An integrator of small satellites needs a two-axis gimbal actuator to point a light dish or horn at ground stations. Each unit goes onto one customer's spacecraft. The antenna must follow passes that cross straight overhead without losing the link. The gimbal works in vacuum and parks between passes, and nobody can adjust it after launch. The spacecraft ties the antenna down for launch. On the ground, the integrator runs the gimbal upright with its antenna fitted, so it comes on a handling stand that must not tip.

It mounts on four M3 screws at 65 × 37 mm, with two 2 mm dowels 65 mm apart, one set 3 mm aside. The antenna takes four M3 screws at 58 × 35 mm, with two 2 mm dowels 60 mm apart along the long side, one set 3 mm aside. The feed is 2.8 mm, 50 Ω coaxial cable with SMA plugs. Motor leads end in a 9-way D-sub and all other wires in a 15-way. The controller is the integrator's.

The maker is a small mechanism firm with sheet-metal work, grinding, gear cutting, welding, milling, composites, turning and clean assembly. It buys in castings, coatings, heat treatment, electronics, motors and bearings.

| Need | Target or limit |
|---|---|
| Yearly volume | 20 |
| Pointing range | ±80° on each axis |
| Speed | 10°/s |
| Smallest step | 0.1° or finer |
| Lost motion per axis, in orbit | 0.15° at most |
| Antenna | 0.2 kg, centre of mass 15 mm above its mounting face |
| Drive torque on the ground | at least 1.25 × the worst gravity moment |
| Power off, on the ground | holds at any angle |
| Mounting face to antenna face | 210 mm at most |
| Mass without stand | 1.0 kg at most |
| Stand | within a 200 mm circle |
| Coldest housing | −70 °C |
| Supply | 28 V, 1.5 A at most; 5 V for sensors |

## Design

**Following a pass overhead**

1. *Two crossed horizontal axes.* A turntable with an elevation axis must swing 180° when a pass crosses the zenith. At 10°/s that takes 18 s, and the link is lost. With an X axis below and a Y axis square to it, the awkward directions lie at the horizon, outside the ±80° range.

2. *Stacked axes, not intersecting ones.* Intersecting axes would lower the gravity moment. But they need a ring that swings round a drive about 80 mm long, and a different drive outside it. Stacking lets both axes use one module, so 20 gimbals need 40 equal modules. The heights are 52 mm to X, 88 mm on to Y and 50 mm to the antenna: 190 mm.

3. *The load that sizes the drive.* The worst case is X at 80° with Y straight. I estimate 0.40 kg for the middle link, 45 mm from X, and 0.15 kg for the output link, 100 mm out. The antenna acts at 153 mm.
   9.81 × (0.20 × 0.153 + 0.15 × 0.10 + 0.40 × 0.045) × sin 80° = 0.61 N·m.

**Torque and holding without a brake**

4. *Stepper and 300:1.* A 20 mm stepper gives 4.5 mN·m running and 3 mN·m of detent. A bought 25:1 planetary head is followed by spur pairs of 20/60 and 18/72 teeth.
   - Running: 0.0045 × 300 × 0.7 = 0.94 N·m.
   - Power off: 0.003 × 300 = 0.9 N·m, which holds an axis at rest without a brake. At 200:1 the detent would give 0.6 N·m and the antenna could sink.
   - Step: 15° / 300 = 0.05°; 10°/s is 200 steps/s.
   - Held with current: 0.010 × 300 = 3 N·m. The gearhead then sees 3 / 12 = 0.25 N·m against its 0.3 N·m rating.

   A strain wave drive has less play, but its motor would stand on the output axis, where the cable spool belongs. The spur train puts the motor 37 mm below.

5. *Play.* The gearhead leaves 0.5° / 12 = 0.04° and the first pair 0.05°. A plain last pair would add 0.06 mm / 18 mm = 0.19° and miss the limit. So a loose bronze gear beside the output gear is wound on by one tooth against two springs: 2 × 6.9 N × 14.3 mm = 0.2 N·m. It holds both flanks of the layshaft's teeth.

**Steel bearings in aluminium at −70 °C**

6. *Output bearings.* Two 12 × 21 × 5 mm bearings stand 21.5 mm apart between centres. The rear seat closes on its ring by 21 × 13.4 × 10⁻⁶ × 90 = 0.025 mm in the cold, so it starts with 0.04 mm of play. A wave spring pushes that ring with 40 N through a thrust ring. With X tipped over, the Y bearings carry about 0.35 kg axially, or 3.4 N.

7. *Materials.* Housings and base brackets are 6061-T6 and the U-shaped brackets 7075-T6, for low mass. The output shaft and motor body are titanium grade 2, which shrinks nearly as the steel rings do. Drive gears are hardened stainless 420. PFPE vacuum grease with MoS2 goes on all teeth and in all bearings.

8. *Heaters.* Each module has a 2 W foil on the gearhead and 0.7 W on the sensor board, on below −25 °C. The board loses an estimated 0.012 W/K, so 0.7 W lifts it 58 K above a −70 °C housing. That keeps the Hall switch above its −40 °C limit, to be confirmed in the cold test.

**Getting a one-piece bracket onto the shaft**

9. *U-shaped brackets.* Each bracket is milled from one block, so both hub bores stay in line. Its legs are 34 mm apart and the housing with its bearing retainer is 32 mm deep, so the bracket drops over the module. Two hubs then enter the shaft's hexagon through the legs. One flat stands 0.8 mm out, so there is only one angle. An M4 bolt clamps the stack with 2.5 kN. Friction should carry about 5 N·m, still to be tested. A shim ground to the measured gap keeps the legs unstrained.

10. *Hard stops.* Lugs on the front leg meet a 4 mm steel pin at ±83°.

**Cables across two joints**

11. *Coiled coax.* A rotary joint adds loss and wear for a range under half a turn. Instead the cable makes about three loose turns on a spool at each axis. From 17.5 mm mean radius they move between about 16 and 19 mm, inside the flange's 22 mm radius. A single turn would open to 17.5 × 360 / 280 = 22.5 mm and leave the spool.

12. *Wires.* The Y module's loom is laced onto the X axis, so its 80 mm free loop mostly twists. The sensor board's socket passes through the cover in a gasket, so no wire lies among the gears.

13. *Sensing.* Steps are counted from a Hall home switch. A potentiometer geared 2:1 gives a coarse check: ±166° at the stops on a ±172.5° track. An output encoder would see the play too; whether one is needed hangs on the lost motion, which is still open.

**Making 20 a year**

- Brackets, housings and covers: milled from plate or block. Castings would need tooling for 20 or 40 pieces a year, and machined seats as well.
- Shafts, hubs, spools, caps, motor bodies and stand: turned, then milled, drilled or ground where needed.
- Gears: turned and hobbed; the steel ones are hardened and their bores ground.
- Tie arm and post: laser cut. Gasket: laser cut from silicone sponge.
- Bought: gearheads, stators, magnets, bearings, springs, potentiometers, heaters, connectors and fasteners.

**Assembly and service**

1. Build the shaft set, with the sprung gear wound and held by a rigging pin. Build the layshaft, motor and gearhead.
2. Fit front bearings, gearhead and motor to the housing, then the greased gears. Draw the rigging pin.
3. Fit the board and the cover, then rear bearing, thrust ring, spring and retainer.
4. Screw on the base bracket. Lower the U-bracket and fit hubs, shim, tie bolt and spool.
5. Bolt the lower module to the stand and the upper one to the lower bracket.
6. Fit the tie arm and post, wind the coax at mid-travel, tie the leads and pot the motor leads.

The motor draws off after two radial screws, with the gimbal still mounted.

**Check against the brief**

| Target | Verdict |
|---|---|
| 20 a year | met: no piece needs a mould or die |
| ±80° | met; stops at ±83° |
| 10°/s | met at 200 steps/s; cold drag to be tested |
| Step 0.1° | met, 0.05° |
| Lost motion 0.15° | not shown: 0.09° from the teeth, and the layshaft can shift 0.02 mm in its bearings and 0.03 mm in their fits. The shift also rolls the layshaft's wheel on the pinion, which makes it count about 1.35 times: up to 1.35 × 0.05 / 18 = 0.21°, or 0.30° in all. The sprung gear pushes the layshaft to one side; how much of the shift this stops must be worked out, then tested. If too little, the layshaft needs preloaded bearings in closer fits |
| Antenna 0.2 kg at 15 mm | met; used in the load case |
| Torque 1.25 × | met by estimate, 0.94 / 0.61 = 1.5; cold drag to be tested |
| Holds without power | at rest met by estimate, 0.9 against 0.61 N·m; missed after a knock: an axis knocked out of its detent sinks, slowed only by its shorted motor. Before release each axis needs a removable clamp for ground work, tried with the antenna fitted and the power off. Still to be worked out is where it can grip bracket and housing at any angle, clear of the cables and stop lugs, and hold more than 0.61 N·m without straining the bearings. No clamp is on while an axis runs, so a power cut at 10°/s must be tried too |
| 210 mm | met, 190 mm |
| 1.0 kg | budget 0.72 kg; the parts sum to about 0.88 kg; to be weighed |
| Stand in 200 mm, must not tip | size met, 196 mm; by estimate it holds (10.6 + 16.2) N × 59 mm = 1.58 N·m against 0.61, with its feet on an 84 mm radius. That leaves 0.97 N·m for a knock or a pulled cable. It is stainless steel, 1.65 kg: aluminium would hold 0.95 N·m at this size, and only 0.69 N·m at 164 mm |
| −70 °C | fits calculated; to be tested |
| Vacuum, no adjustment after launch | open: the grease is a vacuum grade, but the plastics' outgassing and the cooling of each motor's 2 × 0.25² × 20 = 2.5 W without air must be worked out. The buyer must give the number of passes for a life test |
| 28 V, 1.5 A; 5 V | met: four phases at 0.25 A plus 0.2 A of heating, 1.2 A |
| Mounting, antenna and connector interfaces | met: M3 at 65 × 37 and 58 × 35 mm; 2 mm dowels 65 and 60 mm apart, one of each pair 3 mm aside; SMA plugs, 9-way and 15-way D-subs |

The axis clamps needed before release are not in the model yet.

Trade-offs I accept:
- The sprung gear holds only 0.2 N·m. On the ground a tilted antenna exceeds that, and the last mesh can show its play.
- The potentiometer has 0.19° of play in its own mesh, so it cannot point the antenna.
- Thrust ring, layshaft shim and hub shim are fitted to each module by hand.
- A tie arm insert leaves 0.8 mm of wall to a mounting hole.
- Ratings of bought parts need their suppliers' confirmation.

design.py (build123d, millimetres) builds the pieces and their assembly, and ends with product, the parts list, where each made piece names the folder of its shop programs. Its other words: bodies: what moves as one, the first standing still; joins: how the copies of a body hold; joints: a tree, each at 0 in the pose drawn; couples: gears, screws, belts and cables; followers: pushed along until they touch; springs: their two ends; cables: drawn only; order: each copy with the way it comes from, and how far; show: about six seconds of the product at work; in_place: wound, tied or threaded where it sits; yearly: how many are made in a year; spec: the ratings, loads, sizes and flows of such a product; drives: what moves each axis; tools: tool points with their payload; unit: two parts of one bought reducer or screw. Part 1 of 3:

FILE: design.py
"""Two-axis X/Y antenna gimbal on its handling stand: two equal stepper drive modules, crossed."""
import math
from functools import cache

from build123d import *


def polar(r, angle, centre=(0, 0)):
    return (centre[0] + r * math.cos(math.radians(angle)), centre[1] + r * math.sin(math.radians(angle)))


def bearing_to(a, b):
    return math.degrees(math.atan2(b[1] - a[1], b[0] - a[0]))


def meet(a, ra, b, rb, side):
    """The point ra from a and rb from b, left (1) or right (-1) of the line from a to b."""
    d = math.dist(a, b)
    return polar(ra, bearing_to(a, b) + side * math.degrees(math.acos((ra * ra + d * d - rb * rb) / (2 * ra * d))), a)


def blend(a, b, r):
    """The hollow of radius r between two rounds (x, y, radius) that follow each other in an outline."""
    return (*meet(a[:2], a[2] + r, b[:2], b[2] + r, -1), -r)


def square(centre, half):
    return [(centre[0] + i * half, centre[1] + j * half) for i, j in ((1, 1), (-1, 1), (-1, -1), (1, -1))]


def mirrored(rounds):
    return [(-x, y, r) for x, y, r in reversed(rounds)]


# ---- The stack
FOOT_H, STAND_T, STAND_D, STAND_EDGE = 3, 7, 196, 3
DECK = FOOT_H + STAND_T
AXIS_HEIGHT = 52  # a module's axis above its mounting face
AXIS_GAP = 88
PAYLOAD_HEIGHT = 50
TRAVEL, STOP_ANGLE = 80, 83
FEET = [polar(84, 90 * k) for k in range(4)]
SPARE_HOLES, SPARE_D = [polar(58, 30), polar(58, 210)], 5.5
CLAMP_SCREW, CLAMP_TURN, STAND_INSERT = (-42, -41), -35, polar(58, 270)

# ---- Holes and fits
TAP_DRILL = {1.6: 1.25, 2: 1.6, 3: 2.5, 4: 3.3}
CLEAR = {1.6: 1.8, 2: 2.2, 3: 3.4}
SINK = {2: 4.5, 3: 6.8}  # ISO 10642 heads
DOWEL_HOLE = 2.02  # m6 dowels are bonded in one piece and slide in the other
PLAY = 0.03  # off the shaft of a sliding fit
SLIP, FLOAT = 0.01, 0.02  # the play of a hand-fitted ring on its shaft; of a pilot, or of a steel ring in aluminium
COLD_FLOAT = 0.04  # of the rear output ring, which must slide at -70 C: its seat closes by 0.025, and 0.015 is left
LEAD_IN = 0.3
INSERT_D, INSERT_L, INSERT_TAP, INSERT_DRILL = 3, 3, 4, 4.8
FACE_INSERT_D, FACE_INSERT_PITCH, FACE_INSERT_L = 4, 0.5, 4.5  # M3 inside, in the payload face

# ---- A drive module: X across, Y up, Z along the output axis toward the spool
FRONT, FLOOR, FLANGE, SPLIT, BACK = 14.5, 11, -7.5, -11, -15.5
BOTTOM = -48.5
MOTOR = (6, -37)

# Gear train, 25 x 3 x 4 = 300:1, 0.05 degrees a step
HEAD_RATIO = 25
FINE, PINION_TEETH, WHEEL_TEETH = 0.4, 20, 60
COARSE, LAY_TEETH, OUTPUT_TEETH, POT_TEETH = 0.5, 18, 72, 36  # the potentiometer turns 166 degrees to each stop, and its track 172.5
THINNING, QUENCH_R = {FINE: 0.02, COARSE: 0.03}, 0.5  # off each tooth, by module
LAY = meet((0, 0), COARSE * (LAY_TEETH + OUTPUT_TEETH) / 2, MOTOR, FINE * (PINION_TEETH + WHEEL_TEETH) / 2, 1)
POT = polar(COARSE * (LAY_TEETH + POT_TEETH) / 2, -49, LAY)
OUTPUT_FACE, LAY_FACE, WHEEL_FACE, PINION_FACE, POT_FACE = (-6, -1), (-6.5, 1.2), (4.5, 7.5), (4, 8), (-4.5, -1.5)
WHEEL_HUB_D, WHEEL_BORE, WHEEL_PIN = 7.5, 5, 2.7  # the hub lies inside the layshaft's root circle, clear of the scissor gear's tips
WHEEL_HOLES, WHEEL_HOLE_D = [polar(8, 30 + 60 * k) for k in range(6)], 4
PINION_HUB_D, PINION_END, PINION_PIN = 6.5, 11.5, 9.8
POT_HUB_D, POT_HUB_END, POT_SCREW = 8, -8, -6.3
SMALL_SHAFT, SPRING_PIN = 3, 1
GEAR_SCREWS, GEAR_PIN, GEAR_WEB, GEAR_RECESS_D = [polar(9.5, 90 * k) for k in range(4)], polar(9.5, 45), 2.5, 26.5
HOME_R, HOME_ANGLE, MAGNET_D, MAGNET_L, MAGNET_DEPTH = 15.2, 240, 2, 3, 2.5  # its south pole stands proud of the gear's back, 1.4 from the switch

# Scissor gear: the loose half of the output gear. Wound on by one tooth against two springs of 6.9 N, it holds both flanks
# of the layshaft's teeth with 0.2 N m, six times the cables' pull
SCISSOR_FACE, SCISSOR_SEAT_D, SCISSOR_FLOAT = (OUTPUT_FACE[1], 1), 23, 0.15
COIL_SPRING_D, COIL_SPRING_WIRE, COIL_SPRING_FITTED, COIL_SPRING_FREE = 2.5, 0.4, 5.5, 7.5
SPRING_R, SPRING_ANGLES, SPRING_POCKET_W, SPRING_POCKET_H, SPRING_POCKET_R = 14.3, (20, 200), 3.2, 1.35, 0.65
RIG_HOLE, RIG_D = polar(15, 110), 1.5  # a pin through both halves keeps them wound until they are in mesh

# Output shaft and bearings 6801, layshaft bearings MF83. Every ring slides on by hand, and the hubs clamp the 6801s' inner ones
JOURNAL_D, SEAT_D, BEARING_W = 12, 21, 5
FRONT_SEAT, REAR_SEAT = 8.3, -8.2  # the inner faces of the two bearings
FRONT_RING, REAR_RING = FRONT_SEAT + BEARING_W, REAR_SEAT - BEARING_W  # their outer faces
SHOULDER_D, SHAFT_FLANGE_D, SHAFT_FLANGE_T, SHAFT_BORE, SHAFT_SHORT = 14, 25, 3, 7.1, 0.3
HEX, HEX_DEPTH, KEY_RISE = 7, 7, 0.8  # the top flat stands further out, so a hub enters one way only
KEY_D = 9.4  # clears the hexagon's corners: a hub's blank, and the chip room between the shaft's two lands
BOSS_D, RELIEF_D, RELIEF_H, LABYRINTH_D = 25, 18.5, 0.3, 14.6
COVER_BOSS = -8
LAY_SEAT_D, LAY_BEARING_W, LAY_RIM_D, LAY_RIM_T, LAY_COLLAR_D, SHIM_T = 8, 3, 9.2, 0.6, 4.2, 0.2
LAY_POCKET, LAY_LEAD_IN = 2.6, 0.2  # both seats are blind, and keep 0.01 of play at -70 C
LAY_JOURNAL, LAY_FLOAT = SMALL_SHAFT - SLIP, 0.06  # the housing takes 0.026 of the end float at -70 C
GAUGE_D, GAUGE_CAP_D, GAUGE_CAP_T = 3.3, 4.2, 0.4  # the end float is gauged through this hole, which is then capped
RETAINER_D, RETAINER_T, RETAINER_PILOT = 34, 2, 0.5
THRUST_BORE, THRUST_T, SNUBBER_D, SNUBBER_GAP, PRELOAD_H = 15.4, 0.8, 17.2, 0.07, 1  # the housing takes half of the gap at -70 C
RETAINER_SCREWS = [polar(13.7, 90 + 120 * k) for k in range(3)]

# Housing and cover: outlines run anticlockwise round (x, y, radius); a negative radius is a hollow
CREASE_R, EAR_R, EAR_BLEND, EDGE_R, ROOT_R = 3.3, 2.8, 2.5, 1, 0.762
EARS = [(18, 16.5), (-18, 16.5), (-22.2, -10.3), (-26.4, -41.5), (26, -41.8), (30.5, -29), (23.9, -5.2)]
LEFT_LOBE, RIGHT_LOBE = (-13, -29.5), (18.5, -22)
BODY = [(0, 0, 21), (*EARS[2], -CREASE_R), (*LEFT_LOBE, 12.8), (-24.8, -43, -CREASE_R), (-20, BOTTOM + 1.5, 1.5),
        (21, BOTTOM + 1.5, 1.5), (26.3, -42.2, -CREASE_R), (*POT, 11.2), (*RIGHT_LOBE, 9.2), (19.5, -13.5, 5), (*EARS[6], -CREASE_R)]
CAVITY = [(0, 0, 19.3), (*EARS[2], -5), (-13.5, -28.3, 9.8), (*MOTOR, 7.5), (*POT, 9.9), (*RIGHT_LOBE, 7.6), (21.6, -11.4, -CREASE_R)]
CROWN, LOBE_RIM, EAR = (0, 0, 23), (*LEFT_LOBE, 14.8), [(*at, EAR_R) for at in EARS]
RIM = [CROWN, blend(CROWN, EAR[1], EAR_BLEND), EAR[1], blend(EAR[1], CROWN, EAR_BLEND), CROWN, (*EARS[2], 3.2), LOBE_RIM,
       blend(LOBE_RIM, EAR[3], EAR_BLEND), EAR[3], (-20.5, BOTTOM + 2.5, 2.5), (21.5, BOTTOM + 2.5, 2.5), EAR[4],
       (30.6, -36.3, -EAR_BLEND), EAR[5], EAR[6], blend(EAR[6], CROWN, EAR_BLEND), CROWN,
       blend(CROWN, EAR[0], EAR_BLEND), EAR[0], blend(EAR[0], CROWN, EAR_BLEND)]
COVER_DOWELS, DOWEL_L, DOWEL_DEPTH = [(-19, -43.5), (20.9, -10.9)], 6, 3
COVER_POCKET, COVER_POCKET_H = [(-15, -19, 3.5), (-18, -30, 3.5), (-8, -43, 3.5), (0.5, -43, 3.5), (-1, -20, 3.5)], 2.6  # the gasket seals on its floor
SUMP, SUMP_FLOOR = [(-7, -43.3, 3.5), (11.5, -43.3, 3.5), (11.5, -34, 3.5), (-7, -34, 3.5)], 7.5  # lightening
GROUND_SCREW, LUG_T, LUG_L, LUG_TURNS = (-19.5, -38.5), 0.4, 6, (60, -50)  # two lugs under one screw
GROUND_LAND, LAND_DEPTH = [(*GROUND_SCREW, 2.6), (*polar(LUG_L - 1.5, LUG_TURNS[0], GROUND_SCREW), 2.6)], 0.2  # bare metal
PURGE_Z = 10  # a plugged M1.6 purge port in each side of the crown
STOP_PIN, STOP_D, STOP_L, STOP_TIGHT = (0, -19), 4, 10, 3.98
BOSS = [(0, 0, BOSS_D / 2), (*STOP_PIN, 3.3), (*LAY, -4.75)]  # carries the front bearing and the stop pin
VENT, VENT_D, VENT_L = (22, -22), 5, 3
BOARD_SCREWS = [(-7.6, -32.5), (-17, -28)]
BASE_SCREWS = [(x, z) for x in (-14, 18.5) for z in (-5, 7.5)]  # (X, Z) in the housing's underside
BASE_DOWELS, BASE_TAP, BASE_DRILL = [(-14, 1.3), (18.5, 1.3)], 5.3, 6.1

# Sensor board: behind the output gear. Its keyed socket stands out through a gasket and the cover, so no wire lies among the gears
BOARD_T, STANDOFF_L = 1.6, 20
BOARD_FRONT = FLOOR - STANDOFF_L
BOARD_BACK = BOARD_FRONT - BOARD_T
SOCKET, SOCKET_SPAN, SOCKET_W, SOCKET_H, SOCKET_TAP, STUD_L = (-8, -22), 10.3, 4.9, 5.6, 4.5, 3.5  # Harwin Gecko-SL, six ways
SOCKET_ENDS = [(s * SOCKET_SPAN / 2, 0) for s in (-1, 1)]  # a stud toward the board and a jackscrew's thread toward the plug
SOCKET_STUDS = [(SOCKET[0] + x, SOCKET[1] + y) for x, y in SOCKET_ENDS]
PLUG_NOSE, PLUG_NOSE_L, PLUG_H, WINDOW_GAP = (5.2, 3.2), 3.5, SOCKET_H + 3, 0.4
GASKET_W, GASKET_T = 2.5, 4  # the cover squeezes it to 3, by 25%
BOARD = [(*BOARD_SCREWS[1], 3.8), (*BOARD_SCREWS[0], 3.8), (0, -31, 1.5), (*SOCKET_STUDS[1], 5), (*polar(14, 260), 1), (0, 0, -13), (*polar(14, 218), 1),
         (-18.3, -21.5, 1.5)]

# Potentiometer, bonded in its cap. The cap's slots let the two turn 8 degrees each way from outside; half a tooth is 5
POT_D, POT_L, POT_BUSH, POT_BUSH_END, POT_FLAT = 12.7, 7.5, 6, -8.3, 1
POT_PIN_R, POT_PIN_L, POT_PIN_ANGLES, GROMMET_D, GROMMET_BORE = 2, 1.5, (0, 120, 240), 4, 1.5
CAP_D, CAP_BORE, CAP_ROOM_D, CAP_L, CAP_END_T, CAP_EAR_T, CAP_EAR_R, CAP_EAR_AT, CAP_TURN, CAP_TRIM = 17, 12.8, 11, 14, 1, 1.2, 2.4, 11, 30, 8
CAP_SCREWS = [polar(CAP_EAR_AT, CAP_TURN + a, POT) for a in (0, 180)]
CAP_SLOTS = [[(*polar(CAP_EAR_AT, a + s * CAP_TRIM), 1.2) for s in (-1, 1)] for a in (0, 180)]
CAP_FOOT = [r for slot in CAP_SLOTS for r in (*[(x, y, CAP_EAR_R) for x, y, _ in slot], (0, 0, CAP_D / 2 + 0.5))]

# Gearhead and motor, about their own axis
HEAD_D, HEAD_SQUARE, HEAD_FLANGE_T, HEAD_PILOT_D, HEAD_PILOT_L, HEAD_END = 19.5, 21.6, 3, 12, 2.5, 35.5
HEAD_SCREW_AT, HEAD_TAP, HEAD_DRILL = 8.5, 4, 5.5
HEAD_SCREWS = square(MOTOR, HEAD_SCREW_AT)
HEATER, HEATER_T = (19.5, 31.5), 0.15
MOTOR_NOSE_D, MOTOR_NOSE = 16, 31.5  # a plain pilot in the gearhead
NOSE_SCREW_ANGLES, NOSE_SCREW_Z, NOSE_SCREW_SEAT, NOSE_TAP, NOSE_DRILL = (20, 160), 33.5, 9.4, 3.3, 4  # two radial screws hold it, one way round
MOTOR_D, MOTOR_RING, MOTOR_END, MOTOR_CAP_D, MOTOR_CAP_T = 23, 38.5, 47, 24.4, 1.5
MOTOR_EAR_AT, MOTOR_EAR_R, MOTOR_EAR_BLEND, RECESS_D, RECESS_H = 9.5, 1.9, 1.7, 11, 1
MOTOR_SCREWS = square((0, 0), MOTOR_EAR_AT)
STATOR_D, STATOR_BORE, STATOR, COIL_D, COIL_L = 20, 10, (38, 44), 17.4, 1.2
ROTOR_D, ROTOR, ROTOR_SEAT_D, ROTOR_JOURNAL, ROTOR_NOSE = 9.6, (38.2, 43.2), 3, 2, 28
MOTOR_SEAT_D, MOTOR_BEARING_W, MOTOR_BEARINGS, MOTOR_WAVE, MOTOR_BOSS_D = 5.01, 2.5, (34, 43.7), 0.5, 7.5
MOTOR_LIP_D, MOTOR_PILOT_L, SUN_D, SUN_L = 4.2, 1, 3.5, 3

# Lead exit, toward -X. The phase lead is potted in a countersunk hole. The harness's boot is bedded in the same epoxy, and laced to a tongue of the motor body
MOTOR_LEAD_Z, MOTOR_LEAD_D, MOTOR_LEAD_SINK, PHASE_LEAD_D = 44.9, 2.4, 3, 1.8
MOTOR_BOOT_D, POTTING_END = 8, 13
MOTOR_BOOT_Z = MOTOR_RING + MOTOR_BOOT_D / 2
TONGUE_W, TONGUE_END, TONGUE_R, TONGUE_TIES, TONGUE_Z = 4, 18.6, 0.8, (14.4, 16.6), (HEAD_END + MOTOR_RING) / 2

# Base bracket
BASE_W, BASE_L, BASE_T, TROUGH_W = 72, 44, 7, 55
BASE_TOP = BASE_T - AXIS_HEIGHT
SADDLE_WINDOW = [(-5, -8, 3.5), (9.5, -8, 3.5), (9.5, 7, 3.5), (-5, 7, 3.5)]
MOUNT_X, MOUNT_Z = 32.5, 18.5
MOUNT_SCREWS = [(i * MOUNT_X, j * MOUNT_Z) for i in (-1, 1) for j in (-1, 1)]
MOUNT_DOWELS = [(-MOUNT_X, 0), (MOUNT_X, 3)]  # one stands aside, so it mounts one way round
TIE_HOLES, TIE_HOLE_D, TIE_NOTCH = [(-MOUNT_X, -11.5), (-MOUNT_X, 11.5)], 3.5, 1.5
ARM_SCREWS, SPARE_INSERTS = (9.5, 14.5), (-11, -5.5)  # along Z, in the right side

# Brackets, hubs and spools
LEG_T, FRONT_LEG, REAR_LEG = 5, 15.5, -18.5  # the legs' inner faces
FRONT_FACE, REAR_FACE = FRONT_LEG + LEG_T, REAR_LEG - LEG_T
LEG_HUB_R, LEG_BOSS_R, RAIL, POCKET_H, CORNER_R, INNER_FILLET, OUTER_FILLET = 15, 13.5, 2.5, 3, 2.5, 4.1, 6
LUG_X, LUG_TOP, LUG_R = 21, 6.5, 0.8
FORK_LEAD = 1.5  # lead-in at the legs' tips
RIB, WINDOW_UNDER = 6, 0.5
PAYLOAD = dict(top=PAYLOAD_HEIGHT, t=5, w=43, l=66, rim=(3.7, 6), diagonal=(17.5, 29),
               windows=[[(4.2, 40, 2.5), (5, 28.7, 3.2), (15.3, 40, 2.5)], [(11, 21, 1.7), (6.2, 15.5, 1.7), (12.5, 12, 1.7)]])
INTER = dict(top=AXIS_GAP - AXIS_HEIGHT, t=5.5, w=BASE_L, l=BASE_W, rim=(6, 8), diagonal=(MOUNT_Z, MOUNT_X),
             windows=[[(4.2, 25.5, 2.5), (5, 19.5, 3.2), (14.5, 25.5, 2.5)]])
PAYLOAD_DOWELS, PAYLOAD_INSERTS = [(0, -30), (3, 30)], (-10.5, 6.5)  # one dowel stands aside, so the antenna mounts one way round
HUB_D, HUB_T, HUB_SEAT_D, HUB_HEX_L, HUB_BORE, HUB_PCD = 22, 2, 14, 6.8, 4.3, 17.8
HUB_HOLES, HUB_DOWEL = [polar(HUB_PCD / 2, 45 * k) for k in range(8)], polar(HUB_PCD / 2, 112.5)
HUB_SHIM_T, HUB_SHIM_BLANK, HUB_SHIM_BORE = 0.6, 0.9, 14.1  # 0.2 to 0.8, as the bearings' widths and the bracket come out
REAR_FLANGE = REAR_FACE - HUB_SHIM_T  # the rear hub is long, so that its flange always stands off the leg
FRONT_REACH, REAR_REACH, REAR_HUB_RECESS_D, REAR_HUB_RECESS_H = FRONT_FACE - FRONT_RING, REAR_RING - REAR_FLANGE, 8, 8
WASHER_T, DISC_T, DISC_FITTED = 0.8, 1, 1.13  # the tie bolt's conical washer, pressed down from 1.3 by 2.5 kN
SHAFT_ENDS = (REAR_RING + SHAFT_SHORT, FRONT_RING - SHAFT_SHORT)
SPOOL_D, SPOOL_BORE, DRUM_D, SPOOL_T, SPOOL_START, SPOOL_END, SPOOL_MOUTH = 44, 22, 25, 1.5, 20.7, 47.5, 0.8
SPOOL_WEB, SPOOL_CENTRE_D, SPOOL_HEAD_D = FRONT_FACE + HUB_T, 10, 4
SPOOL_TIES, SPOOL_TIE_D, SPOOL_TURNS = [polar(r, 95) for r in (15, 19.5)], 1.8, (0, 135)

# Tie arm and tie post: (y, z) as they stand in the product
TIE_PLATE_T, TIE_PLATE_HOLE, BRIDGE, SLOT_W, SLOT_L, TIE_PITCH = 2.28, 2.4, 4, 2.3, 11, 5.2
ARM_TIE, ARM_LEAN, POST_TIE = (-46, 30.5), 25, (-25.5, 110)
COAX_D, HARNESS_D, LOOM_D, LEAD_D, WIRE_D = 2.8, 6, 3, 1.3, 0.6  # a lead is three 30 AWG wires
BOARD_LEAD_D, SENSOR_BUNDLE_D = 1.8, 2.1  # six of them, and nine
TIE_W, TIE_T, TIE_HEAD = 3, 0.9, 4.4

# Loom guide on the lower rear hub: it holds the loom on the X axis, so the loop behind only twists. The loom comes in along its +X
GUIDE_TURN, GUIDE_FOOT_T, GUIDE_EAR_R, GUIDE_POST_T, GUIDE_POST_W, GUIDE_H = 135, 1.5, 2.3, 3, 5, 13
GUIDE_TIES, LACING_HOLE, LACING_T, LOOM_BEND = (9, 11.3), 1.3, 0.7, 3 * LOOM_D

LOW = (Align.CENTER, Align.CENTER, Align.MIN)
CUT = Mode.SUBTRACT


def outline(rounds):
    """The face inside a band laid anticlockwise round (x, y, radius)."""
    normals = [bearing_to(a, b) - math.degrees(math.acos(round((a[2] - b[2]) / math.dist(a[:2], b[:2]), 10)))
               for a, b in zip(rounds, rounds[1:] + rounds[:1])]
    with BuildSketch() as sketch:
        with BuildLine():
            for k, (x, y, r) in enumerate(rounds):
                come, go, after = normals[k - 1], normals[k], rounds[(k + 1) % len(rounds)]
                sweep = (go - come) % 360 if r > 0 else -((come - go) % 360)
                if r:
                    ThreePointArc(*[polar(r, come + sweep * f, (x, y)) for f in (0, 0.5, 1)])
                start, end = polar(r, go, (x, y)), polar(after[2], go, after)
                if math.dist(start, end) > 1e-5:
                    Line(start, end)
        make_face()
    return sketch.sketch.face()


def slab(rounds, z0, z1, mode=Mode.ADD, plane=Plane.XY):
    extrude(plane.offset(z0) * outline(rounds), amount=z1 - z0, dir=plane.z_dir, mode=mode)


def half_section(points):
    with BuildSketch(Plane.XZ) as sketch:
        with BuildLine():
            Polyline(*[(d / 2, z) for d, z in points], close=True)
        make_face()
    return sketch.sketch


def turned(points, at=(0, 0), mode=Mode.ADD):
    """Revolves a half section of (diameter, z) about an upright through at."""
    revolve(Pos(*at) * half_section(points), Axis((*at, 0), (0, 0, 1)), mode=mode)


def rod(d, z0, z1, at=((0, 0),), mode=Mode.ADD, plane=Plane.XY):
    with Locations(*[plane.location * Pos(*p, min(z0, z1)) for p in at]):
        Cylinder(d / 2, abs(z1 - z0), align=LOW, mode=mode)


def holes(d, z0, z1, at=((0, 0),), plane=Plane.XY):
    rod(d, z0, z1, at, CUT, plane)


def blind_threads(d, face, tap, drill, at, plane=Plane.XY):
    """Tapped holes that go down from the level face."""
    holes(d, face, face - tap, at, plane)
    holes(TAP_DRILL[d], face, face - drill, at, plane)


def countersunk(d, face, depth, at, plane):
    with Locations(*[plane.location * Pos(*p, face) for p in at]):
        CounterSinkHole(CLEAR[d] / 2, SINK[d] / 2, depth, 90)


def hexagon_outline(flats):
    return [(*polar(flats / math.sqrt(3), 60 * k), 0) for k in range(6)]


def keyed_hexagon(flats):
    """A hexagon whose top flat stands KEY_RISE further out."""
    corners, top = hexagon_outline(flats), flats / 2 + KEY_RISE
    half = (flats - top) / math.sqrt(3)
    return [corners[0], (half, top, 0), (-half, top, 0), *corners[3:]]


def oblong(width, height, r, centre=(0, 0)):
    return [(centre[0] + i * (width / 2 - r), centre[1] + j * (height / 2 - r), r) for i, j in ((1, 1), (-1, 1), (-1, -1), (1, -1))]


def radial(angle):
    """The plane whose normal points out from the Z axis at that angle; its second coordinate is Z."""
    return Plane(origin=(0, 0, 0), x_dir=(*polar(1, angle + 90), 0), z_dir=(*polar(1, angle), 0))


def prism(flats, z0, z1, mode=Mode.ADD):
    slab(hexagon_outline(flats), z0, z1, mode)


def tip_d(module, teeth):
    return module * (teeth + 2)


def involute_gear(module, teeth):
    """20 degree involute teeth, the first on +X."""
    pitch = module * teeth / 2
    base, root, tip = pitch * math.cos(math.radians(20)), pitch - 1.25 * module, pitch + module
    roll = lambda r: math.degrees(math.tan(a := math.acos(base / r)) - a)
    half = lambda r: 90 / teeth - math.degrees(THINNING[module] / 2 / pitch) + roll(pitch) - roll(max(r, base))
    low = max(base, root)
    flank = (low, (low + tip) / 2, tip)
    sides = [[polar(r, side * half(r)) for r in flank] for side in (-1, 1)]
    with BuildSketch() as tooth:
        with BuildLine():
            for points in sides:
                ThreePointArc(*points)
            ThreePointArc(sides[0][-1], (tip, 0), sides[1][-1])
            Polyline(sides[0][0], *[polar(root - module, side * half(low)) for side in (-1, 1)], sides[1][0])
        make_face()
    with BuildSketch() as sketch:
        Circle(root)
        with PolarLocations(0, teeth):
            add(tooth.sketch)
    return sketch.sketch


def teeth(module, count, face):
    extrude(Pos(0, 0, face[0]) * involute_gear(module, count), amount=face[1] - face[0], dir=(0, 0, 1))


def tube(outer, inner, z0, z1, edge=LEAD_IN):
    """The half section of a ring with broken edges."""
    return [(inner + 2 * edge, z0), (outer - 2 * edge, z0), (outer, z0 + edge), (outer, z1 - edge),
            (outer - 2 * edge, z1), (inner + 2 * edge, z1), (inner, z1 - edge), (inner, z0 + edge)]


FROM_BELOW = Plane.XZ  # (X, Z), looking along +Y
FROM_RIGHT = Plane.YZ  # (Y, Z)
FROM_LEFT = Plane(origin=(0, 0, 0), x_dir=(0, -1, 0), z_dir=(-1, 0, 0))  # (-Y, Z)


# ======== Made pieces
STAND_DOWELS, STAND_THREADS = [(x, -z) for x, z in MOUNT_DOWELS], MOUNT_SCREWS + [CLAMP_SCREW, STAND_INSERT]


def make_stand():
    with BuildPart() as part:
        rod(STAND_D, 0, STAND_T)
        fillet(part.edges().filter_by(GeomType.CIRCLE), STAND_EDGE)
        holes(SPARE_D, 0, STAND_T, SPARE_HOLES)
        holes(3, 0, STAND_T, STAND_THREADS)
        holes(DOWEL_HOLE, 0, STAND_T, STAND_DOWELS)
    return part.part


BASE_RAIL = [(TROUGH_W / 2 - 3.5, BACK - 3.5, -3.5), (TROUGH_W / 2 + 1, 1 - BASE_L / 2, 1), (BASE_W / 2 - 2, 2 - BASE_L / 2, 2),
             (BASE_W / 2 - 2, BASE_L / 2 - 2, 2), (TROUGH_W / 2 + 1, BASE_L / 2 - 1, 1), (TROUGH_W / 2 - 3.5, FRONT + 3.5, -3.5)]
BASE_PLAN = BASE_RAIL + mirrored(BASE_RAIL)
BASE_INSERTS = [(BASE_T / 2 - AXIS_HEIGHT, z) for z in ARM_SCREWS + SPARE_INSERTS]


def make_base_bracket():
    """Two feet joined by a saddle for the housing."""
    with BuildPart() as part:
        slab(BASE_PLAN, -BASE_TOP, AXIS_HEIGHT, plane=FROM_BELOW)
        with Locations((0, BOTTOM, 0)):
            Box(TROUGH_W, BASE_T, BASE_L, align=(Align.CENTER, Align.MIN, Align.CENTER), mode=CUT)
        slab(SADDLE_WINDOW, -BOTTOM, AXIS_HEIGHT, CUT, FROM_BELOW)
        holes(CLEAR[3], -BASE_TOP, AXIS_HEIGHT, MOUNT_SCREWS, FROM_BELOW)
        holes(DOWEL_HOLE, -BASE_TOP, AXIS_HEIGHT, MOUNT_DOWELS + BASE_DOWELS, FROM_BELOW)
        countersunk(3, AXIS_HEIGHT, BASE_T, BASE_SCREWS, FROM_BELOW)
        holes(TIE_HOLE_D, -BASE_TOP, AXIS_HEIGHT, TIE_HOLES, FROM_BELOW)
        for x, z in TIE_HOLES:  # a tie runs out under the foot
            slab([(x, z, TIE_HOLE_D / 2), (-BASE_W / 2, z, TIE_HOLE_D / 2)], AXIS_HEIGHT - TIE_NOTCH, AXIS_HEIGHT, CUT, FROM_BELOW)
        blind_threads(INSERT_D, BASE_W / 2, INSERT_TAP, INSERT_DRILL, BASE_INSERTS, FROM_RIGHT)
    return part.part


def layshaft_seat(face, inward):
    d, floor = LAY_SEAT_D + FLOAT, face + inward * LAY_POCKET
    turned([(0, face), (d + 2 * LAY_LEAD_IN, face), (d, face + inward * LAY_LEAD_IN), (d, floor), (0, floor)], LAY, CUT)


def make_gear_housing():
    with BuildPart() as part:
        rod(160, SPLIT, FLANGE)
        slab(BODY, FLANGE, FRONT)
        fillet(part.edges().group_by(Axis.Z)[-1], EDGE_R)
        fillet(part.faces().filter_by(Plane.XY).sort_by(Axis.Z)[1].inner_wires()[0].edges(), ROOT_R)
        slab(RIM, SPLIT, FRONT, Mode.INTERSECT)
        slab(CAVITY, SPLIT, FLOOR, CUT)
        slab(SUMP, SPLIT, SUMP_FLOOR, CUT)
        slab(BOSS, FRONT_SEAT, FLOOR)
        turned([(0, FRONT_SEAT), (SEAT_D + 2 * LEAD_IN, FRONT_SEAT), (SEAT_D + FLOAT, FRONT_SEAT + LEAD_IN), (SEAT_D + FLOAT, FRONT_RING), (RELIEF_D, FRONT_RING),
                (RELIEF_D, FRONT_RING + RELIEF_H), (LABYRINTH_D, FRONT_RING + RELIEF_H), (LABYRINTH_D, FRONT), (0, FRONT)], mode=CUT)  # the front bearing's seat, H6
        layshaft_seat(FLOOR, 1)
        holes(GAUGE_D, FLOOR, FRONT, [LAY])
        holes(HEAD_PILOT_D, FLOOR, FRONT, [MOTOR])
        holes(VENT_D + PLAY, FLOOR, FRONT, [VENT])
        holes(STOP_TIGHT, FRONT_SEAT, FRONT, [STOP_PIN])
        for angle in (0, 180):
            holes(1.6, BOSS_D / 2 + 1, CROWN[2], [(0, PURGE_Z)], radial(angle))
        holes(CLEAR[2], FLOOR, FRONT, BOARD_SCREWS)
        blind_threads(2, FRONT, HEAD_TAP, HEAD_DRILL, HEAD_SCREWS)
        holes(CLEAR[2], SPLIT, FLANGE, EARS)
        holes(DOWEL_HOLE, SPLIT, SPLIT + DOWEL_DEPTH + 1, COVER_DOWELS)
        blind_threads(3, -BOTTOM, BASE_TAP, BASE_DRILL, BASE_SCREWS, FROM_BELOW)
        holes(DOWEL_HOLE, -BOTTOM, -BOTTOM - DOWEL_DEPTH - 1, BASE_DOWELS, FROM_BELOW)
    return part.part


GAUGE_SPIGOT = FLOOR + LAY_POCKET - FRONT
GAUGE_CAP = [(GAUGE_D - PLAY - 2 * LAY_LEAD_IN, GAUGE_SPIGOT), (GAUGE_D - PLAY, GAUGE_SPIGOT + LAY_LEAD_IN), (GAUGE_D - PLAY, 0), (GAUGE_CAP_D, 0), (GAUGE_CAP_D, GAUGE_CAP_T)]


def make_layshaft_cap():
    with BuildPart() as part:
        turned([(0, GAUGE_SPIGOT), *GAUGE_CAP, (0, GAUGE_CAP_T)])
    return part.part


def round_socket(margin=0, ends=SOCKET_ENDS):
    """The socket's outline, with a margin."""
    return [(*end, SOCKET_W / 2 + margin) for end in ends]


COVER_THREADS, COVER_WINDOW = EARS + RETAINER_SCREWS + CAP_SCREWS + [GROUND_SCREW], round_socket(WINDOW_GAP, SOCKET_STUDS)


def make_housing_cover():
    with BuildPart() as part:
        slab(RIM, BACK, SPLIT)
        rod(BOSS_D, SPLIT, COVER_BOSS)
        slab(COVER_POCKET, SPLIT - COVER_POCKET_H, SPLIT, CUT)
        turned([(0, COVER_BOSS), (SEAT_D + COLD_FLOAT, COVER_BOSS), (SEAT_D + COLD_FLOAT, BACK + LEAD_IN), (SEAT_D + 2 * LEAD_IN, BACK), (0, BACK)], mode=CUT)
        layshaft_seat(SPLIT, -1)
        holes(POT_BUSH + FLOAT, BACK, SPLIT, [POT])
        slab(COVER_WINDOW, BACK, SPLIT, CUT)
        slab(GROUND_LAND, BACK, BACK + LAND_DEPTH, CUT)
        holes(DOWEL_HOLE, BACK, SPLIT, COVER_DOWELS)
        holes(2, BACK, SPLIT, COVER_THREADS)
    return part.part


def make_socket_gasket():
    """Hugs the socket, and closes the window between the board and the cover. It is drawn at its free thickness."""
    with BuildPart() as part:
        slab(round_socket(GASKET_W), 0, GASKET_T)
        slab(round_socket(), 0, GASKET_T, CUT)
    return part.part


RETAINER = [(LABYRINTH_D, -RETAINER_T), (RETAINER_D - 2 * LEAD_IN, -RETAINER_T), (RETAINER_D, LEAD_IN - RETAINER_T), (RETAINER_D, 0),
            (SEAT_D - PLAY, 0), (SEAT_D - PLAY, RETAINER_PILOT), (LABYRINTH_D, RETAINER_PILOT)]


def make_bearing_retainer():
    with BuildPart() as part:
        turned(RETAINER)
        countersunk(2, RETAINER_T, RETAINER_T, [(x, -y) for x, y in RETAINER_SCREWS], Plane(origin=(0, 0, 0), x_dir=(1, 0, 0), z_dir=(0, 0, -1)))
    return part.part


THRUST_H = THRUST_T + PRELOAD_H - SNUBBER_GAP
THRUST_RING = [(SNUBBER_D, THRUST_H), (SNUBBER_D, THRUST_T), (SEAT_D - PLAY, THRUST_T), (SEAT_D - PLAY, 0)]


def make_thrust_ring():
    """Passes the 40 N of preload to the rear outer ring. Its bearing face is ground to suit, so that its sleeve meets the retainer after 0.07 under a launch load."""
    with BuildPart() as part:
        turned([(THRUST_BORE, THRUST_H), *THRUST_RING, (THRUST_BORE, 0)])
    return part.part


CAP_INSIDE = [(CAP_BORE + 2 * LEAD_IN, 0), (CAP_BORE, LEAD_IN), (CAP_BORE, POT_L), (CAP_ROOM_D, POT_L), (CAP_ROOM_D, CAP_L - CAP_END_T)]


def make_potentiometer_cap():
    with BuildPart() as part:
        slab(CAP_FOOT, 0, CAP_EAR_T)
        turned([(0, 0), (CAP_D, 0), (CAP_D, CAP_L - 0.8), (CAP_D - 1.6, CAP_L), (0, CAP_L)])
        turned([(0, 0), *CAP_INSIDE, (0, CAP_L - CAP_END_T)], mode=CUT)
        holes(GROMMET_D, 0, CAP_L)
        for slot in CAP_SLOTS:
            slab(slot, 0, CAP_EAR_T, CUT)
    return part.part


def taper(size):
    """The direction, in degrees, in which the right flank of a leg faces."""
    corner = (size["w"] / 2, size["top"] - size["t"])
    return bearing_to((0, 0), corner) - math.degrees(math.acos(LEG_HUB_R / math.hypot(*corner)))


def flank(size, y, out):
    """The X at height y of a line that runs out from a leg's flank."""
    n = math.radians(taper(size))
    return (LEG_HUB_R + out - y * math.sin(n)) / math.cos(n)


def leg_outline(size, lugs):
    """The front leg has two lugs, which meet the stop pin."""
    right = [(size["w"] / 2, size["top"] - size["t"], 0), (size["w"] / 2, size["top"], 0)]
    if lugs:
        under = STOP_PIN[1] * math.cos(math.radians(STOP_ANGLE)) + STOP_D / 2
        root = math.sqrt((LEG_HUB_R + CORNER_R) ** 2 - (under - CORNER_R) ** 2)
        right = [(root, under - CORNER_R, -CORNER_R), (LUG_X - LUG_R, under + LUG_R, LUG_R), (LUG_X - LUG_R, LUG_TOP - LUG_R, LUG_R),
                 (flank(size, LUG_TOP + CORNER_R, CORNER_R), LUG_TOP + CORNER_R, -CORNER_R)] + right
    return [(0, 0, LEG_HUB_R)] + right + mirrored(right)


def leg_pocket(size):
    high, reach = size["top"] - size["t"] - CORNER_R, LEG_BOSS_R + CORNER_R
    low = polar(reach, taper(size) + math.degrees(math.acos((LEG_HUB_R - RAIL - CORNER_R) / reach)))
    right = [(*low, CORNER_R), (flank(size, high, -RAIL - CORNER_R), high, CORNER_R)]
    return [(0, 0, -LEG_BOSS_R)] + right + mirrored(right)


def leg_windows(size):
    return size["windows"] + [mirrored(w) for w in size["windows"]]


def yoke_profile(size):
    """The bracket from the side, (Y, Z)."""
    top, under, end, low = size["top"], size["top"] - size["t"], size["l"] / 2, -LEG_HUB_R - 1
    return [(top, -end, 0), (top, end, 0), (under, end, 0), (under - OUTER_FILLET, FRONT_FACE + OUTER_FILLET, -OUTER_FILLET),
            (low, FRONT_FACE, 0), (low, FRONT_LEG + FORK_LEAD, 0), (low + 2 * FORK_LEAD, FRONT_LEG, 0), (under - INNER_FILLET, FRONT_LEG - INNER_FILLET, -INNER_FILLET),
            (under - INNER_FILLET, REAR_LEG + INNER_FILLET, -INNER_FILLET), (low + 2 * FORK_LEAD, REAR_LEG, 0), (low, REAR_LEG - FORK_LEAD, 0), (low, REAR_FACE, 0),
            (under - OUTER_FILLET, REAR_FACE - OUTER_FILLET, -OUTER_FILLET), (under, -end, 0)]


def plate_windows(size):
    """Four triangles between the diagonal ribs, (X, Z)."""
    angle, off = math.atan2(*size["diagonal"]), RIB / 2 + CORNER_R
    x, z = size["w"] / 2 - size["rim"][0] - CORNER_R, size["l"] / 2 - size["rim"][1] - CORNER_R
    near_x, near_z = off / math.cos(angle), off / math.sin(angle)
    side, end = (x - near_x) / math.tan(angle), (z - near_z) * math.tan(angle)
    return [[(s * a, s * b, CORNER_R) for a, b in corners] for s in (1, -1)
            for corners in (((near_x, 0), (x, -side), (x, side)), ((0, near_z), (end, z), (-end, z)))]


def plate_screws(size):
    return [(i * size["diagonal"][0], j * size["diagonal"][1]) for i in (-1, 1) for j in (-1, 1)]


LEG_DOWELS = {FRONT_FACE: HUB_DOWEL, REAR_FACE: (-HUB_DOWEL[0], HUB_DOWEL[1])}


def yoke(size, screw_d):
    """A ribbed plate on two tapered, pocketed legs, in one piece."""
    top, under, end = size["top"], size["top"] - size["t"], size["l"] / 2
    with BuildPart() as part:
        slab(leg_outline(size, True), 0, end)
        slab(leg_outline(size, False), -end, 0)
        slab(yoke_profile(size), -size["w"], size["w"], Mode.INTERSECT, FROM_RIGHT)
        slab(leg_pocket(size), FRONT_FACE - POCKET_H, end, CUT)
        slab(leg_pocket(size), -end, REAR_FACE + POCKET_H, CUT)
        for window in leg_windows(size):
            slab(window, -end, end, CUT)
        for window in plate_windows(size):
            slab(window, -top, WINDOW_UNDER - under, CUT, FROM_BELOW)
        turned([(0, REAR_FACE), (HUB_SEAT_D + 2 * LEAD_IN, REAR_FACE), (HUB_SEAT_D, REAR_FACE + LEAD_IN), (HUB_SEAT_D, FRONT_FACE - LEAD_IN),
                (HUB_SEAT_D + 2 * LEAD_IN, FRONT_FACE), (0, FRONT_FACE)], mode=CUT)
        holes(2, REAR_FACE, FRONT_FACE, HUB_HOLES)
        for face, place in LEG_DOWELS.items():
            holes(DOWEL_HOLE, face, 0, [place])
        holes(screw_d, -top, 2 - under, plate_screws(size), FROM_BELOW)
    return part.part


INTER_DOWELS = [(z, -x) for x, z in MOUNT_DOWELS]
INTER_INSERTS = [(INTER["top"] - INTER["t"] / 2, z) for z in ARM_SCREWS]
SIDE_INSERTS, SIDE_THREAD = [(PAYLOAD["top"] - PAYLOAD["t"] / 2, z) for z in PAYLOAD_INSERTS], (5, 7)


def make_interaxis_bracket():
    with BuildPart() as part:
        add(yoke(INTER, 3))
        holes(DOWEL_HOLE, -INTER["top"], INTER["t"] - INTER["top"], INTER_DOWELS, FROM_BELOW)
        blind_threads(INSERT_D, INTER["w"] / 2, INSERT_TAP, INSERT_DRILL, INTER_INSERTS, FROM_RIGHT)
    return part.part


def make_payload_bracket():
    """Payload face: four M3 inserts on 58 x 35 and two 2 mm dowel holes."""
    with BuildPart() as part:
        add(yoke(PAYLOAD, FACE_INSERT_D))
        holes(DOWEL_HOLE, -PAYLOAD["top"], PAYLOAD["t"] - PAYLOAD["top"], PAYLOAD_DOWELS, FROM_BELOW)
        blind_threads(INSERT_D, PAYLOAD["w"] / 2, *SIDE_THREAD, SIDE_INSERTS, FROM_RIGHT)
        blind_threads(INSERT_D, PAYLOAD["w"] / 2, *SIDE_THREAD, [(-y, z) for y, z in SIDE_INSERTS], FROM_LEFT)
    return part.part


def make_spool():
    with BuildPart() as part:
        turned(tube(SPOOL_D, SPOOL_BORE, SPOOL_START, SPOOL_END))
        turned([(DRUM_D, SPOOL_START + SPOOL_T), (SPOOL_D, SPOOL_START + SPOOL_T), (SPOOL_D, SPOOL_END - SPOOL_T), (DRUM_D, SPOOL_END - SPOOL_T)], mode=CUT)
        turned([(0, SPOOL_END - SPOOL_MOUTH), (SPOOL_BORE, SPOOL_END - SPOOL_MOUTH), (SPOOL_BORE + 2 * SPOOL_MOUTH, SPOOL_END), (0, SPOOL_END)], mode=CUT)
        rod(SPOOL_BORE, SPOOL_WEB, SPOOL_WEB + SPOOL_T)
        holes(SPOOL_CENTRE_D, SPOOL_START, SPOOL_END)
        holes(SPOOL_HEAD_D, SPOOL_WEB, SPOOL_WEB + SPOOL_T, HUB_HOLES[1::2])
        holes(CLEAR[2], SPOOL_WEB, SPOOL_WEB + SPOOL_T, HUB_HOLES[::4])
        holes(SPOOL_TIE_D, SPOOL_END - SPOOL_T, SPOOL_END, SPOOL_TIES)
    return part.part


def hub_profile(reach):
    """From the pointed tip to the flange; the shoulder at reach bears on a bearing's inner ring."""
    tip, seat_d, rim_d = -reach - HUB_HEX_L, HUB_SEAT_D - PLAY, HUB_D - PLAY
    return [(KEY_D - 3.6, tip), (KEY_D, tip + 1.8), (KEY_D, -reach), (seat_d - 0.4, -reach), (seat_d, 0.2 - reach), (seat_d, 0),
            (rim_d, 0), (rim_d, HUB_T - LEAD_IN), (rim_d - 2 * LEAD_IN, HUB_T)]


def hub(reach, bore):
    """The clamp carries the torque, 5 N m by friction; the keyed hexagon and the dowel set the bracket's zero."""
    tip = -reach - HUB_HEX_L
    with BuildPart() as part:
        slab(keyed_hexagon(HEX - PLAY), tip, -reach)
        rod(HUB_D, -reach, HUB_T)
        turned([(bore, tip), *hub_profile(reach), (bore, HUB_T)], mode=Mode.INTERSECT)
        holes(CLEAR[2], 0, HUB_T, HUB_HOLES)
        holes(DOWEL_HOLE, 0, HUB_T, [HUB_DOWEL])
    return part.part


def make_output_hub():
    return hub(FRONT_REACH, HUB_BORE)


def make_rear_hub():
    """Tapped M4 for the tie bolt. It bottoms on the bearing only; the shim fills the gap under its flange."""
    with BuildPart() as part:
        add(hub(REAR_REACH, 4))
        holes(REAR_HUB_RECESS_D, HUB_T - REAR_HUB_RECESS_H, HUB_T)
    return part.part


def make_hub_shim():
    """Ground to the gap that is measured with the tie bolt tight, within 0.01. So the legs stay unstrained, and the inner rings get the bolt's 2.5 kN."""
    with BuildPart() as part:
        rod(HUB_D - PLAY, 0, HUB_SHIM_T)
        holes(HUB_SHIM_BORE, 0, HUB_SHIM_T)
        holes(CLEAR[2], 0, HUB_SHIM_T, HUB_HOLES + [HUB_DOWEL])
    return part.part


GUIDE_SCREWS, GUIDE_POST_X = [(0, s * HUB_PCD / 2) for s in (1, -1)], -(LOOM_D + GUIDE_POST_T) / 2
GUIDE_POST = oblong(GUIDE_POST_T, GUIDE_POST_W, 0.5, (GUIDE_POST_X, 0))
GUIDE_FOOT = [(*GUIDE_SCREWS[0], GUIDE_EAR_R), *[(x, y, r + 0.3) for x, y, r in GUIDE_POST[1:3]], (*GUIDE_SCREWS[1], GUIDE_EAR_R)]


def make_loom_guide():
    with BuildPart() as part:
        slab(GUIDE_FOOT, 0, GUIDE_FOOT_T)
        slab(GUIDE_POST, GUIDE_FOOT_T, GUIDE_H)
        holes(CLEAR[2], 0, GUIDE_FOOT_T, GUIDE_SCREWS)
        holes(LACING_HOLE, -GUIDE_POST_W, GUIDE_POST_W, [(GUIDE_POST_X, z) for z in GUIDE_TIES], FROM_BELOW)
    return part.part


GEAR_SEAT, SHAFT_D = OUTPUT_FACE[1], JOURNAL_D - SLIP
SHAFT_LIP = SCISSOR_FACE[1] + SCISSOR_FLOAT  # keeps the scissor gear against the output gear
SHAFT = [(JOURNAL_D - 2 * LEAD_IN, SHAFT_ENDS[0]), (SHAFT_D, SHAFT_ENDS[0] + LEAD_IN), (SHAFT_D, REAR_SEAT), (SHOULDER_D - SLIP, REAR_SEAT),
         (SHOULDER_D - SLIP, GEAR_SEAT), (SCISSOR_SEAT_D - PLAY, GEAR_SEAT), (SCISSOR_SEAT_D - PLAY, SHAFT_LIP), (SHAFT_FLANGE_D, SHAFT_LIP),
         (SHAFT_FLANGE_D, GEAR_SEAT + SHAFT_FLANGE_T), (SHOULDER_D, GEAR_SEAT + SHAFT_FLANGE_T), (SHOULDER_D, FRONT_SEAT), (SHAFT_D, FRONT_SEAT),
         (SHAFT_D, SHAFT_ENDS[1] - LEAD_IN), (JOURNAL_D - 2 * LEAD_IN, SHAFT_ENDS[1])]
SHAFT_MOUTHS = [[(SHAFT_BORE + 3 * LEAD_IN, z), (SHAFT_BORE, z + inward * 1.5 * LEAD_IN)] for z, inward in zip(SHAFT_ENDS, (1, -1))]
CHIP_ROOM = (SHAFT_ENDS[0] + HEX_DEPTH, SHAFT_ENDS[1] - HEX_DEPTH)


def make_output_shaft():
    """One keyed hexagon runs right through, so both hubs are in line."""
    with BuildPart() as part:
        turned([*SHAFT_MOUTHS[0][::-1], *SHAFT, *SHAFT_MOUTHS[1]])
        holes(KEY_D, *CHIP_ROOM)
        slab(keyed_hexagon(HEX), *SHAFT_ENDS, CUT)
        holes(2, GEAR_SEAT, GEAR_SEAT + SHAFT_FLANGE_T, GEAR_SCREWS + [GEAR_PIN])
    return part.part


def spring_pockets(side):
    """Each is one tooth longer than its spring, on that side: anticlockwise (1) in the output gear, clockwise (-1) in the scissor gear."""
    tooth = 2 * math.pi * SPRING_R / OUTPUT_TEETH
    rounds = oblong(SPRING_POCKET_W, COIL_SPRING_FITTED + tooth, SPRING_POCKET_R, (SPRING_R, side * tooth / 2))
    return [[(*polar(y, angle + 90, polar(x, angle)), r) for x, y, r in rounds] for angle in SPRING_ANGLES]

def make_output_gear():
    with BuildPart() as part:
        teeth(COARSE, OUTPUT_TEETH, OUTPUT_FACE)
        holes(GEAR_RECESS_D, OUTPUT_FACE[0], GEAR_SEAT - GEAR_WEB)
        fillet(part.faces().filter_by(Plane.XY).sort_by(Axis.Z)[1].edges(), QUENCH_R)
        turned([(0, OUTPUT_FACE[0]), (SHOULDER_D, OUTPUT_FACE[0]), (SHOULDER_D, GEAR_SEAT - 0.5), (SHOULDER_D + 1, GEAR_SEAT), (0, GEAR_SEAT)], mode=CUT)
        holes(CLEAR[2], *OUTPUT_FACE, GEAR_SCREWS)
        holes(2, *OUTPUT_FACE, [GEAR_PIN])
        holes(RIG_D, *OUTPUT_FACE, [RIG_HOLE])
        holes(MAGNET_D + 0.1, OUTPUT_FACE[0], OUTPUT_FACE[0] + MAGNET_DEPTH, [polar(HOME_R, HOME_ANGLE)])
        for pocket in spring_pockets(1):
            slab(pocket, GEAR_SEAT - SPRING_POCKET_H, GEAR_SEAT, CUT)
    return part.part


def make_scissor_gear():
    z0, z1 = SCISSOR_FACE
    with BuildPart() as part:
        teeth(COARSE, OUTPUT_TEETH, SCISSOR_FACE)
        turned([(0, z0), (SCISSOR_SEAT_D, z0), (SCISSOR_SEAT_D, z1 - LEAD_IN), (SCISSOR_SEAT_D + 2 * LEAD_IN, z1), (0, z1)], mode=CUT)
        holes(RIG_D, z0, z1, [RIG_HOLE])
        for pocket in spring_pockets(-1):
            slab(pocket, z0, z0 + SPRING_POCKET_H, CUT)
    return part.part


LAY_FRONT, LAY_REAR_RING = FLOOR - LAY_RIM_T, SPLIT + LAY_RIM_T  # the bearings' inner faces
LAY_REAR = LAY_REAR_RING + SHIM_T + LAY_FLOAT  # the rear shoulder
LAY_ENDS, LAY_SEAT_END = (LAY_REAR_RING - LAY_BEARING_W, LAY_FRONT + LAY_BEARING_W), WHEEL_FACE[1] + 1
LAYSHAFT = [(LAY_JOURNAL - 2 * LEAD_IN, LAY_ENDS[0]), (LAY_JOURNAL, LAY_ENDS[0] + LEAD_IN), (LAY_JOURNAL, LAY_REAR), (LAY_COLLAR_D, LAY_REAR),
            (LAY_COLLAR_D, LAY_FACE[0]), (WHEEL_BORE - 0.01, LAY_FACE[0]), (WHEEL_BORE - 0.01, LAY_SEAT_END - 0.4), (LAY_COLLAR_D, LAY_SEAT_END),
            (LAY_COLLAR_D, LAY_FRONT), (LAY_JOURNAL, LAY_FRONT), (LAY_JOURNAL, LAY_ENDS[1] - LEAD_IN), (LAY_JOURNAL - 2 * LEAD_IN, LAY_ENDS[1])]


def cross_hole(d, z, reach=10):
    holes(d, -reach, reach, [(0, z)], FROM_RIGHT)


def make_layshaft():
    with BuildPart() as part:
        turned([(0, LAY_ENDS[0]), *LAYSHAFT, (0, LAY_ENDS[1])])
        teeth(COARSE, LAY_TEETH, LAY_FACE)
        cross_hole(SPRING_PIN, WHEEL_PIN)
    return part.part


def hub_gear(module, count, face, hub_d, hub_end, bore):
    """A spur gear with a hub on one side and a bore chamfered at both ends."""
    z0, z1 = min(*face, hub_end), max(*face, hub_end)
    with BuildPart() as part:
        teeth(module, count, face)
        rod(hub_d, z0, z1)
        turned([(0, z0), (bore + 2 * LEAD_IN, z0), (bore, z0 + LEAD_IN), (bore, z1 - LEAD_IN), (bore + 2 * LEAD_IN, z1), (0, z1)], mode=CUT)
    return part.part


def make_layshaft_wheel():
    with BuildPart() as part:
        add(hub_gear(FINE, WHEEL_TEETH, WHEEL_FACE, WHEEL_HUB_D, LAY_FACE[1], WHEEL_BORE))
        fillet(part.faces().filter_by(Plane.XY).sort_by(Axis.Z)[1].inner_wires()[0].edges(), QUENCH_R)
        holes(WHEEL_HOLE_D, *WHEEL_FACE, WHEEL_HOLES)
        cross_hole(SPRING_PIN, WHEEL_PIN)
    return part.part


def make_motor_pinion():
    with BuildPart() as part:
        add(hub_gear(FINE, PINION_TEETH, PINION_FACE, PINION_HUB_D, PINION_END, SMALL_SHAFT))
        cross_hole(SPRING_PIN, PINION_PIN)
    return part.part


def make_potentiometer_gear():
    with BuildPart() as part:
        add(hub_gear(COARSE, POT_TEETH, POT_FACE, POT_HUB_D, POT_HUB_END, SMALL_SHAFT))
        holes(2, 0, POT_HUB_D, [(0, POT_SCREW)], FROM_RIGHT)
    return part.part


MOTOR_DISC = (0, 0, MOTOR_CAP_D / 2)
MOTOR_EARS = [r for at in MOTOR_SCREWS for ear in [(*at, MOTOR_EAR_R)]
              for r in (MOTOR_DISC, blend(MOTOR_DISC, ear, MOTOR_EAR_BLEND), ear, blend(ear, MOTOR_DISC, MOTOR_EAR_BLEND))]
TONGUE_ROOT = TONGUE_W / 2 + MOTOR_EAR_BLEND
TONGUE_SIDE = [(-math.sqrt((MOTOR_CAP_D / 2 + MOTOR_EAR_BLEND) ** 2 - TONGUE_ROOT ** 2), TONGUE_ROOT, -MOTOR_EAR_BLEND),
               (TONGUE_R - TONGUE_END, TONGUE_W / 2 - TONGUE_R, TONGUE_R)]
MOTOR_FLANGE = [*MOTOR_EARS[:8], MOTOR_DISC, *TONGUE_SIDE, *[(x, -y, r) for x, y, r in reversed(TONGUE_SIDE)], *MOTOR_EARS[8:]]
COIL_ROOM_D, COIL_ROOM = COIL_D + 0.6, MOTOR_BEARINGS[0] + MOTOR_BEARING_W
MOTOR_PILOT = [(MOTOR_NOSE_D - FLOAT - 2 * LEAD_IN, MOTOR_NOSE), (MOTOR_NOSE_D - FLOAT, MOTOR_NOSE + LEAD_IN), (MOTOR_NOSE_D - FLOAT, HEAD_END)]
MOTOR_INSIDE = [(STATOR_D + 2 * LEAD_IN, MOTOR_END), (STATOR_D, MOTOR_END - LEAD_IN), (STATOR_D, STATOR[0]), (COIL_ROOM_D, STATOR[0]),
                (COIL_ROOM_D, COIL_ROOM), (MOTOR_SEAT_D, COIL_ROOM), (MOTOR_SEAT_D, MOTOR_BEARINGS[0]), (MOTOR_LIP_D, MOTOR_BEARINGS[0]),
                (MOTOR_LIP_D, MOTOR_NOSE)]


def lead_hole(mode):
    """Through the motor's shell, countersunk outside."""
    rod(MOTOR_LEAD_D, 0, MOTOR_D / 2, [(0, MOTOR_LEAD_Z)], mode, FROM_LEFT)
    sink = (MOTOR_LEAD_SINK - MOTOR_LEAD_D) / 2
    with Locations(FROM_LEFT.location * Pos(0, MOTOR_LEAD_Z, MOTOR_D / 2 - sink)):
        Cone(MOTOR_LEAD_D / 2, MOTOR_LEAD_SINK / 2, sink, align=LOW, mode=mode)


def make_motor_body():
    """Titanium, to grow as the stator and the bearings do. With two screws out it draws straight off the gearhead."""
    with BuildPart() as part:
        turned([(0, MOTOR_NOSE), *MOTOR_PILOT, (0, HEAD_END)])
        slab(MOTOR_FLANGE, HEAD_END, MOTOR_RING)
        rod(MOTOR_D, MOTOR_RING, MOTOR_END)
        turned([(0, MOTOR_END), *MOTOR_INSIDE, (0, MOTOR_NOSE)], mode=CUT)
        holes(1.6, HEAD_END, MOTOR_RING, MOTOR_SCREWS)
        lead_hole(CUT)
        holes(LACING_HOLE, -TONGUE_W, TONGUE_W, [(-x, TONGUE_Z) for x in TONGUE_TIES], FROM_BELOW)
        for angle in NOSE_SCREW_ANGLES:
            blind_threads(1.6, MOTOR_NOSE_D / 2, NOSE_TAP, NOSE_DRILL, [(0, NOSE_SCREW_Z)], radial(angle))
    return part.part


MOTOR_BACK, CAP_SEAT = MOTOR_END + MOTOR_CAP_T, MOTOR_BEARINGS[1] + MOTOR_BEARING_W + MOTOR_WAVE
MOTOR_CAP_SPIGOT = [(MOTOR_BOSS_D, MOTOR_BEARINGS[1]), (MOTOR_BOSS_D, MOTOR_END - MOTOR_PILOT_L),
                    (STATOR_D - PLAY, MOTOR_END - MOTOR_PILOT_L), (STATOR_D - PLAY, MOTOR_END)]


def make_motor_cap():
    with BuildPart() as part:
        slab(MOTOR_EARS, MOTOR_END, MOTOR_BACK)
        turned([(0, MOTOR_BEARINGS[1]), *MOTOR_CAP_SPIGOT, (0, MOTOR_END)])
        holes(MOTOR_SEAT_D, MOTOR_BEARINGS[1], CAP_SEAT)
        holes(RECESS_D, MOTOR_BACK - RECESS_H, MOTOR_BACK)
        holes(CLEAR[1.6], MOTOR_END, MOTOR_BACK, MOTOR_SCREWS)
    return part.part


ROTOR_END = MOTOR_BEARINGS[1] + MOTOR_BEARING_W
ROTOR_SHAFT = [(ROTOR_JOURNAL - 0.4, ROTOR_NOSE), (ROTOR_JOURNAL, ROTOR_NOSE + 0.2), (ROTOR_JOURNAL, COIL_ROOM), (ROTOR_SEAT_D, COIL_ROOM),
               (ROTOR_SEAT_D, MOTOR_BEARINGS[1]), (ROTOR_JOURNAL, MOTOR_BEARINGS[1]), (ROTOR_JOURNAL, ROTOR_END - 0.2), (ROTOR_JOURNAL - 0.4, ROTOR_END)]


def make_rotor_shaft():
    with BuildPart() as part:
        turned([(0, ROTOR_NOSE), *ROTOR_SHAFT, (0, ROTOR_END)])
    return part.part


def make_sensor_board():
    """The Hall switch, the heater resistors and a thermistor are on top, toward the output gear; the socket is underneath."""
    with BuildPart() as part:
        slab(BOARD, 0, BOARD_T)
        holes(CLEAR[2], 0, BOARD_T, BOARD_SCREWS + SOCKET_STUDS)
    return part.part


def on_tie_end(centre, lean, across, along):
    """A point of a tie plate's end: across from the cable toward the slot, and along the cable."""
    return polar(along, 90 + lean, polar(across, lean, centre))


def tie_slot(centre, lean):
    return [(*on_tie_end(centre, lean, (BRIDGE + SLOT_W) / 2, s * (SLOT_L - SLOT_W) / 2), SLOT_W / 2) for s in (-1, 1)]
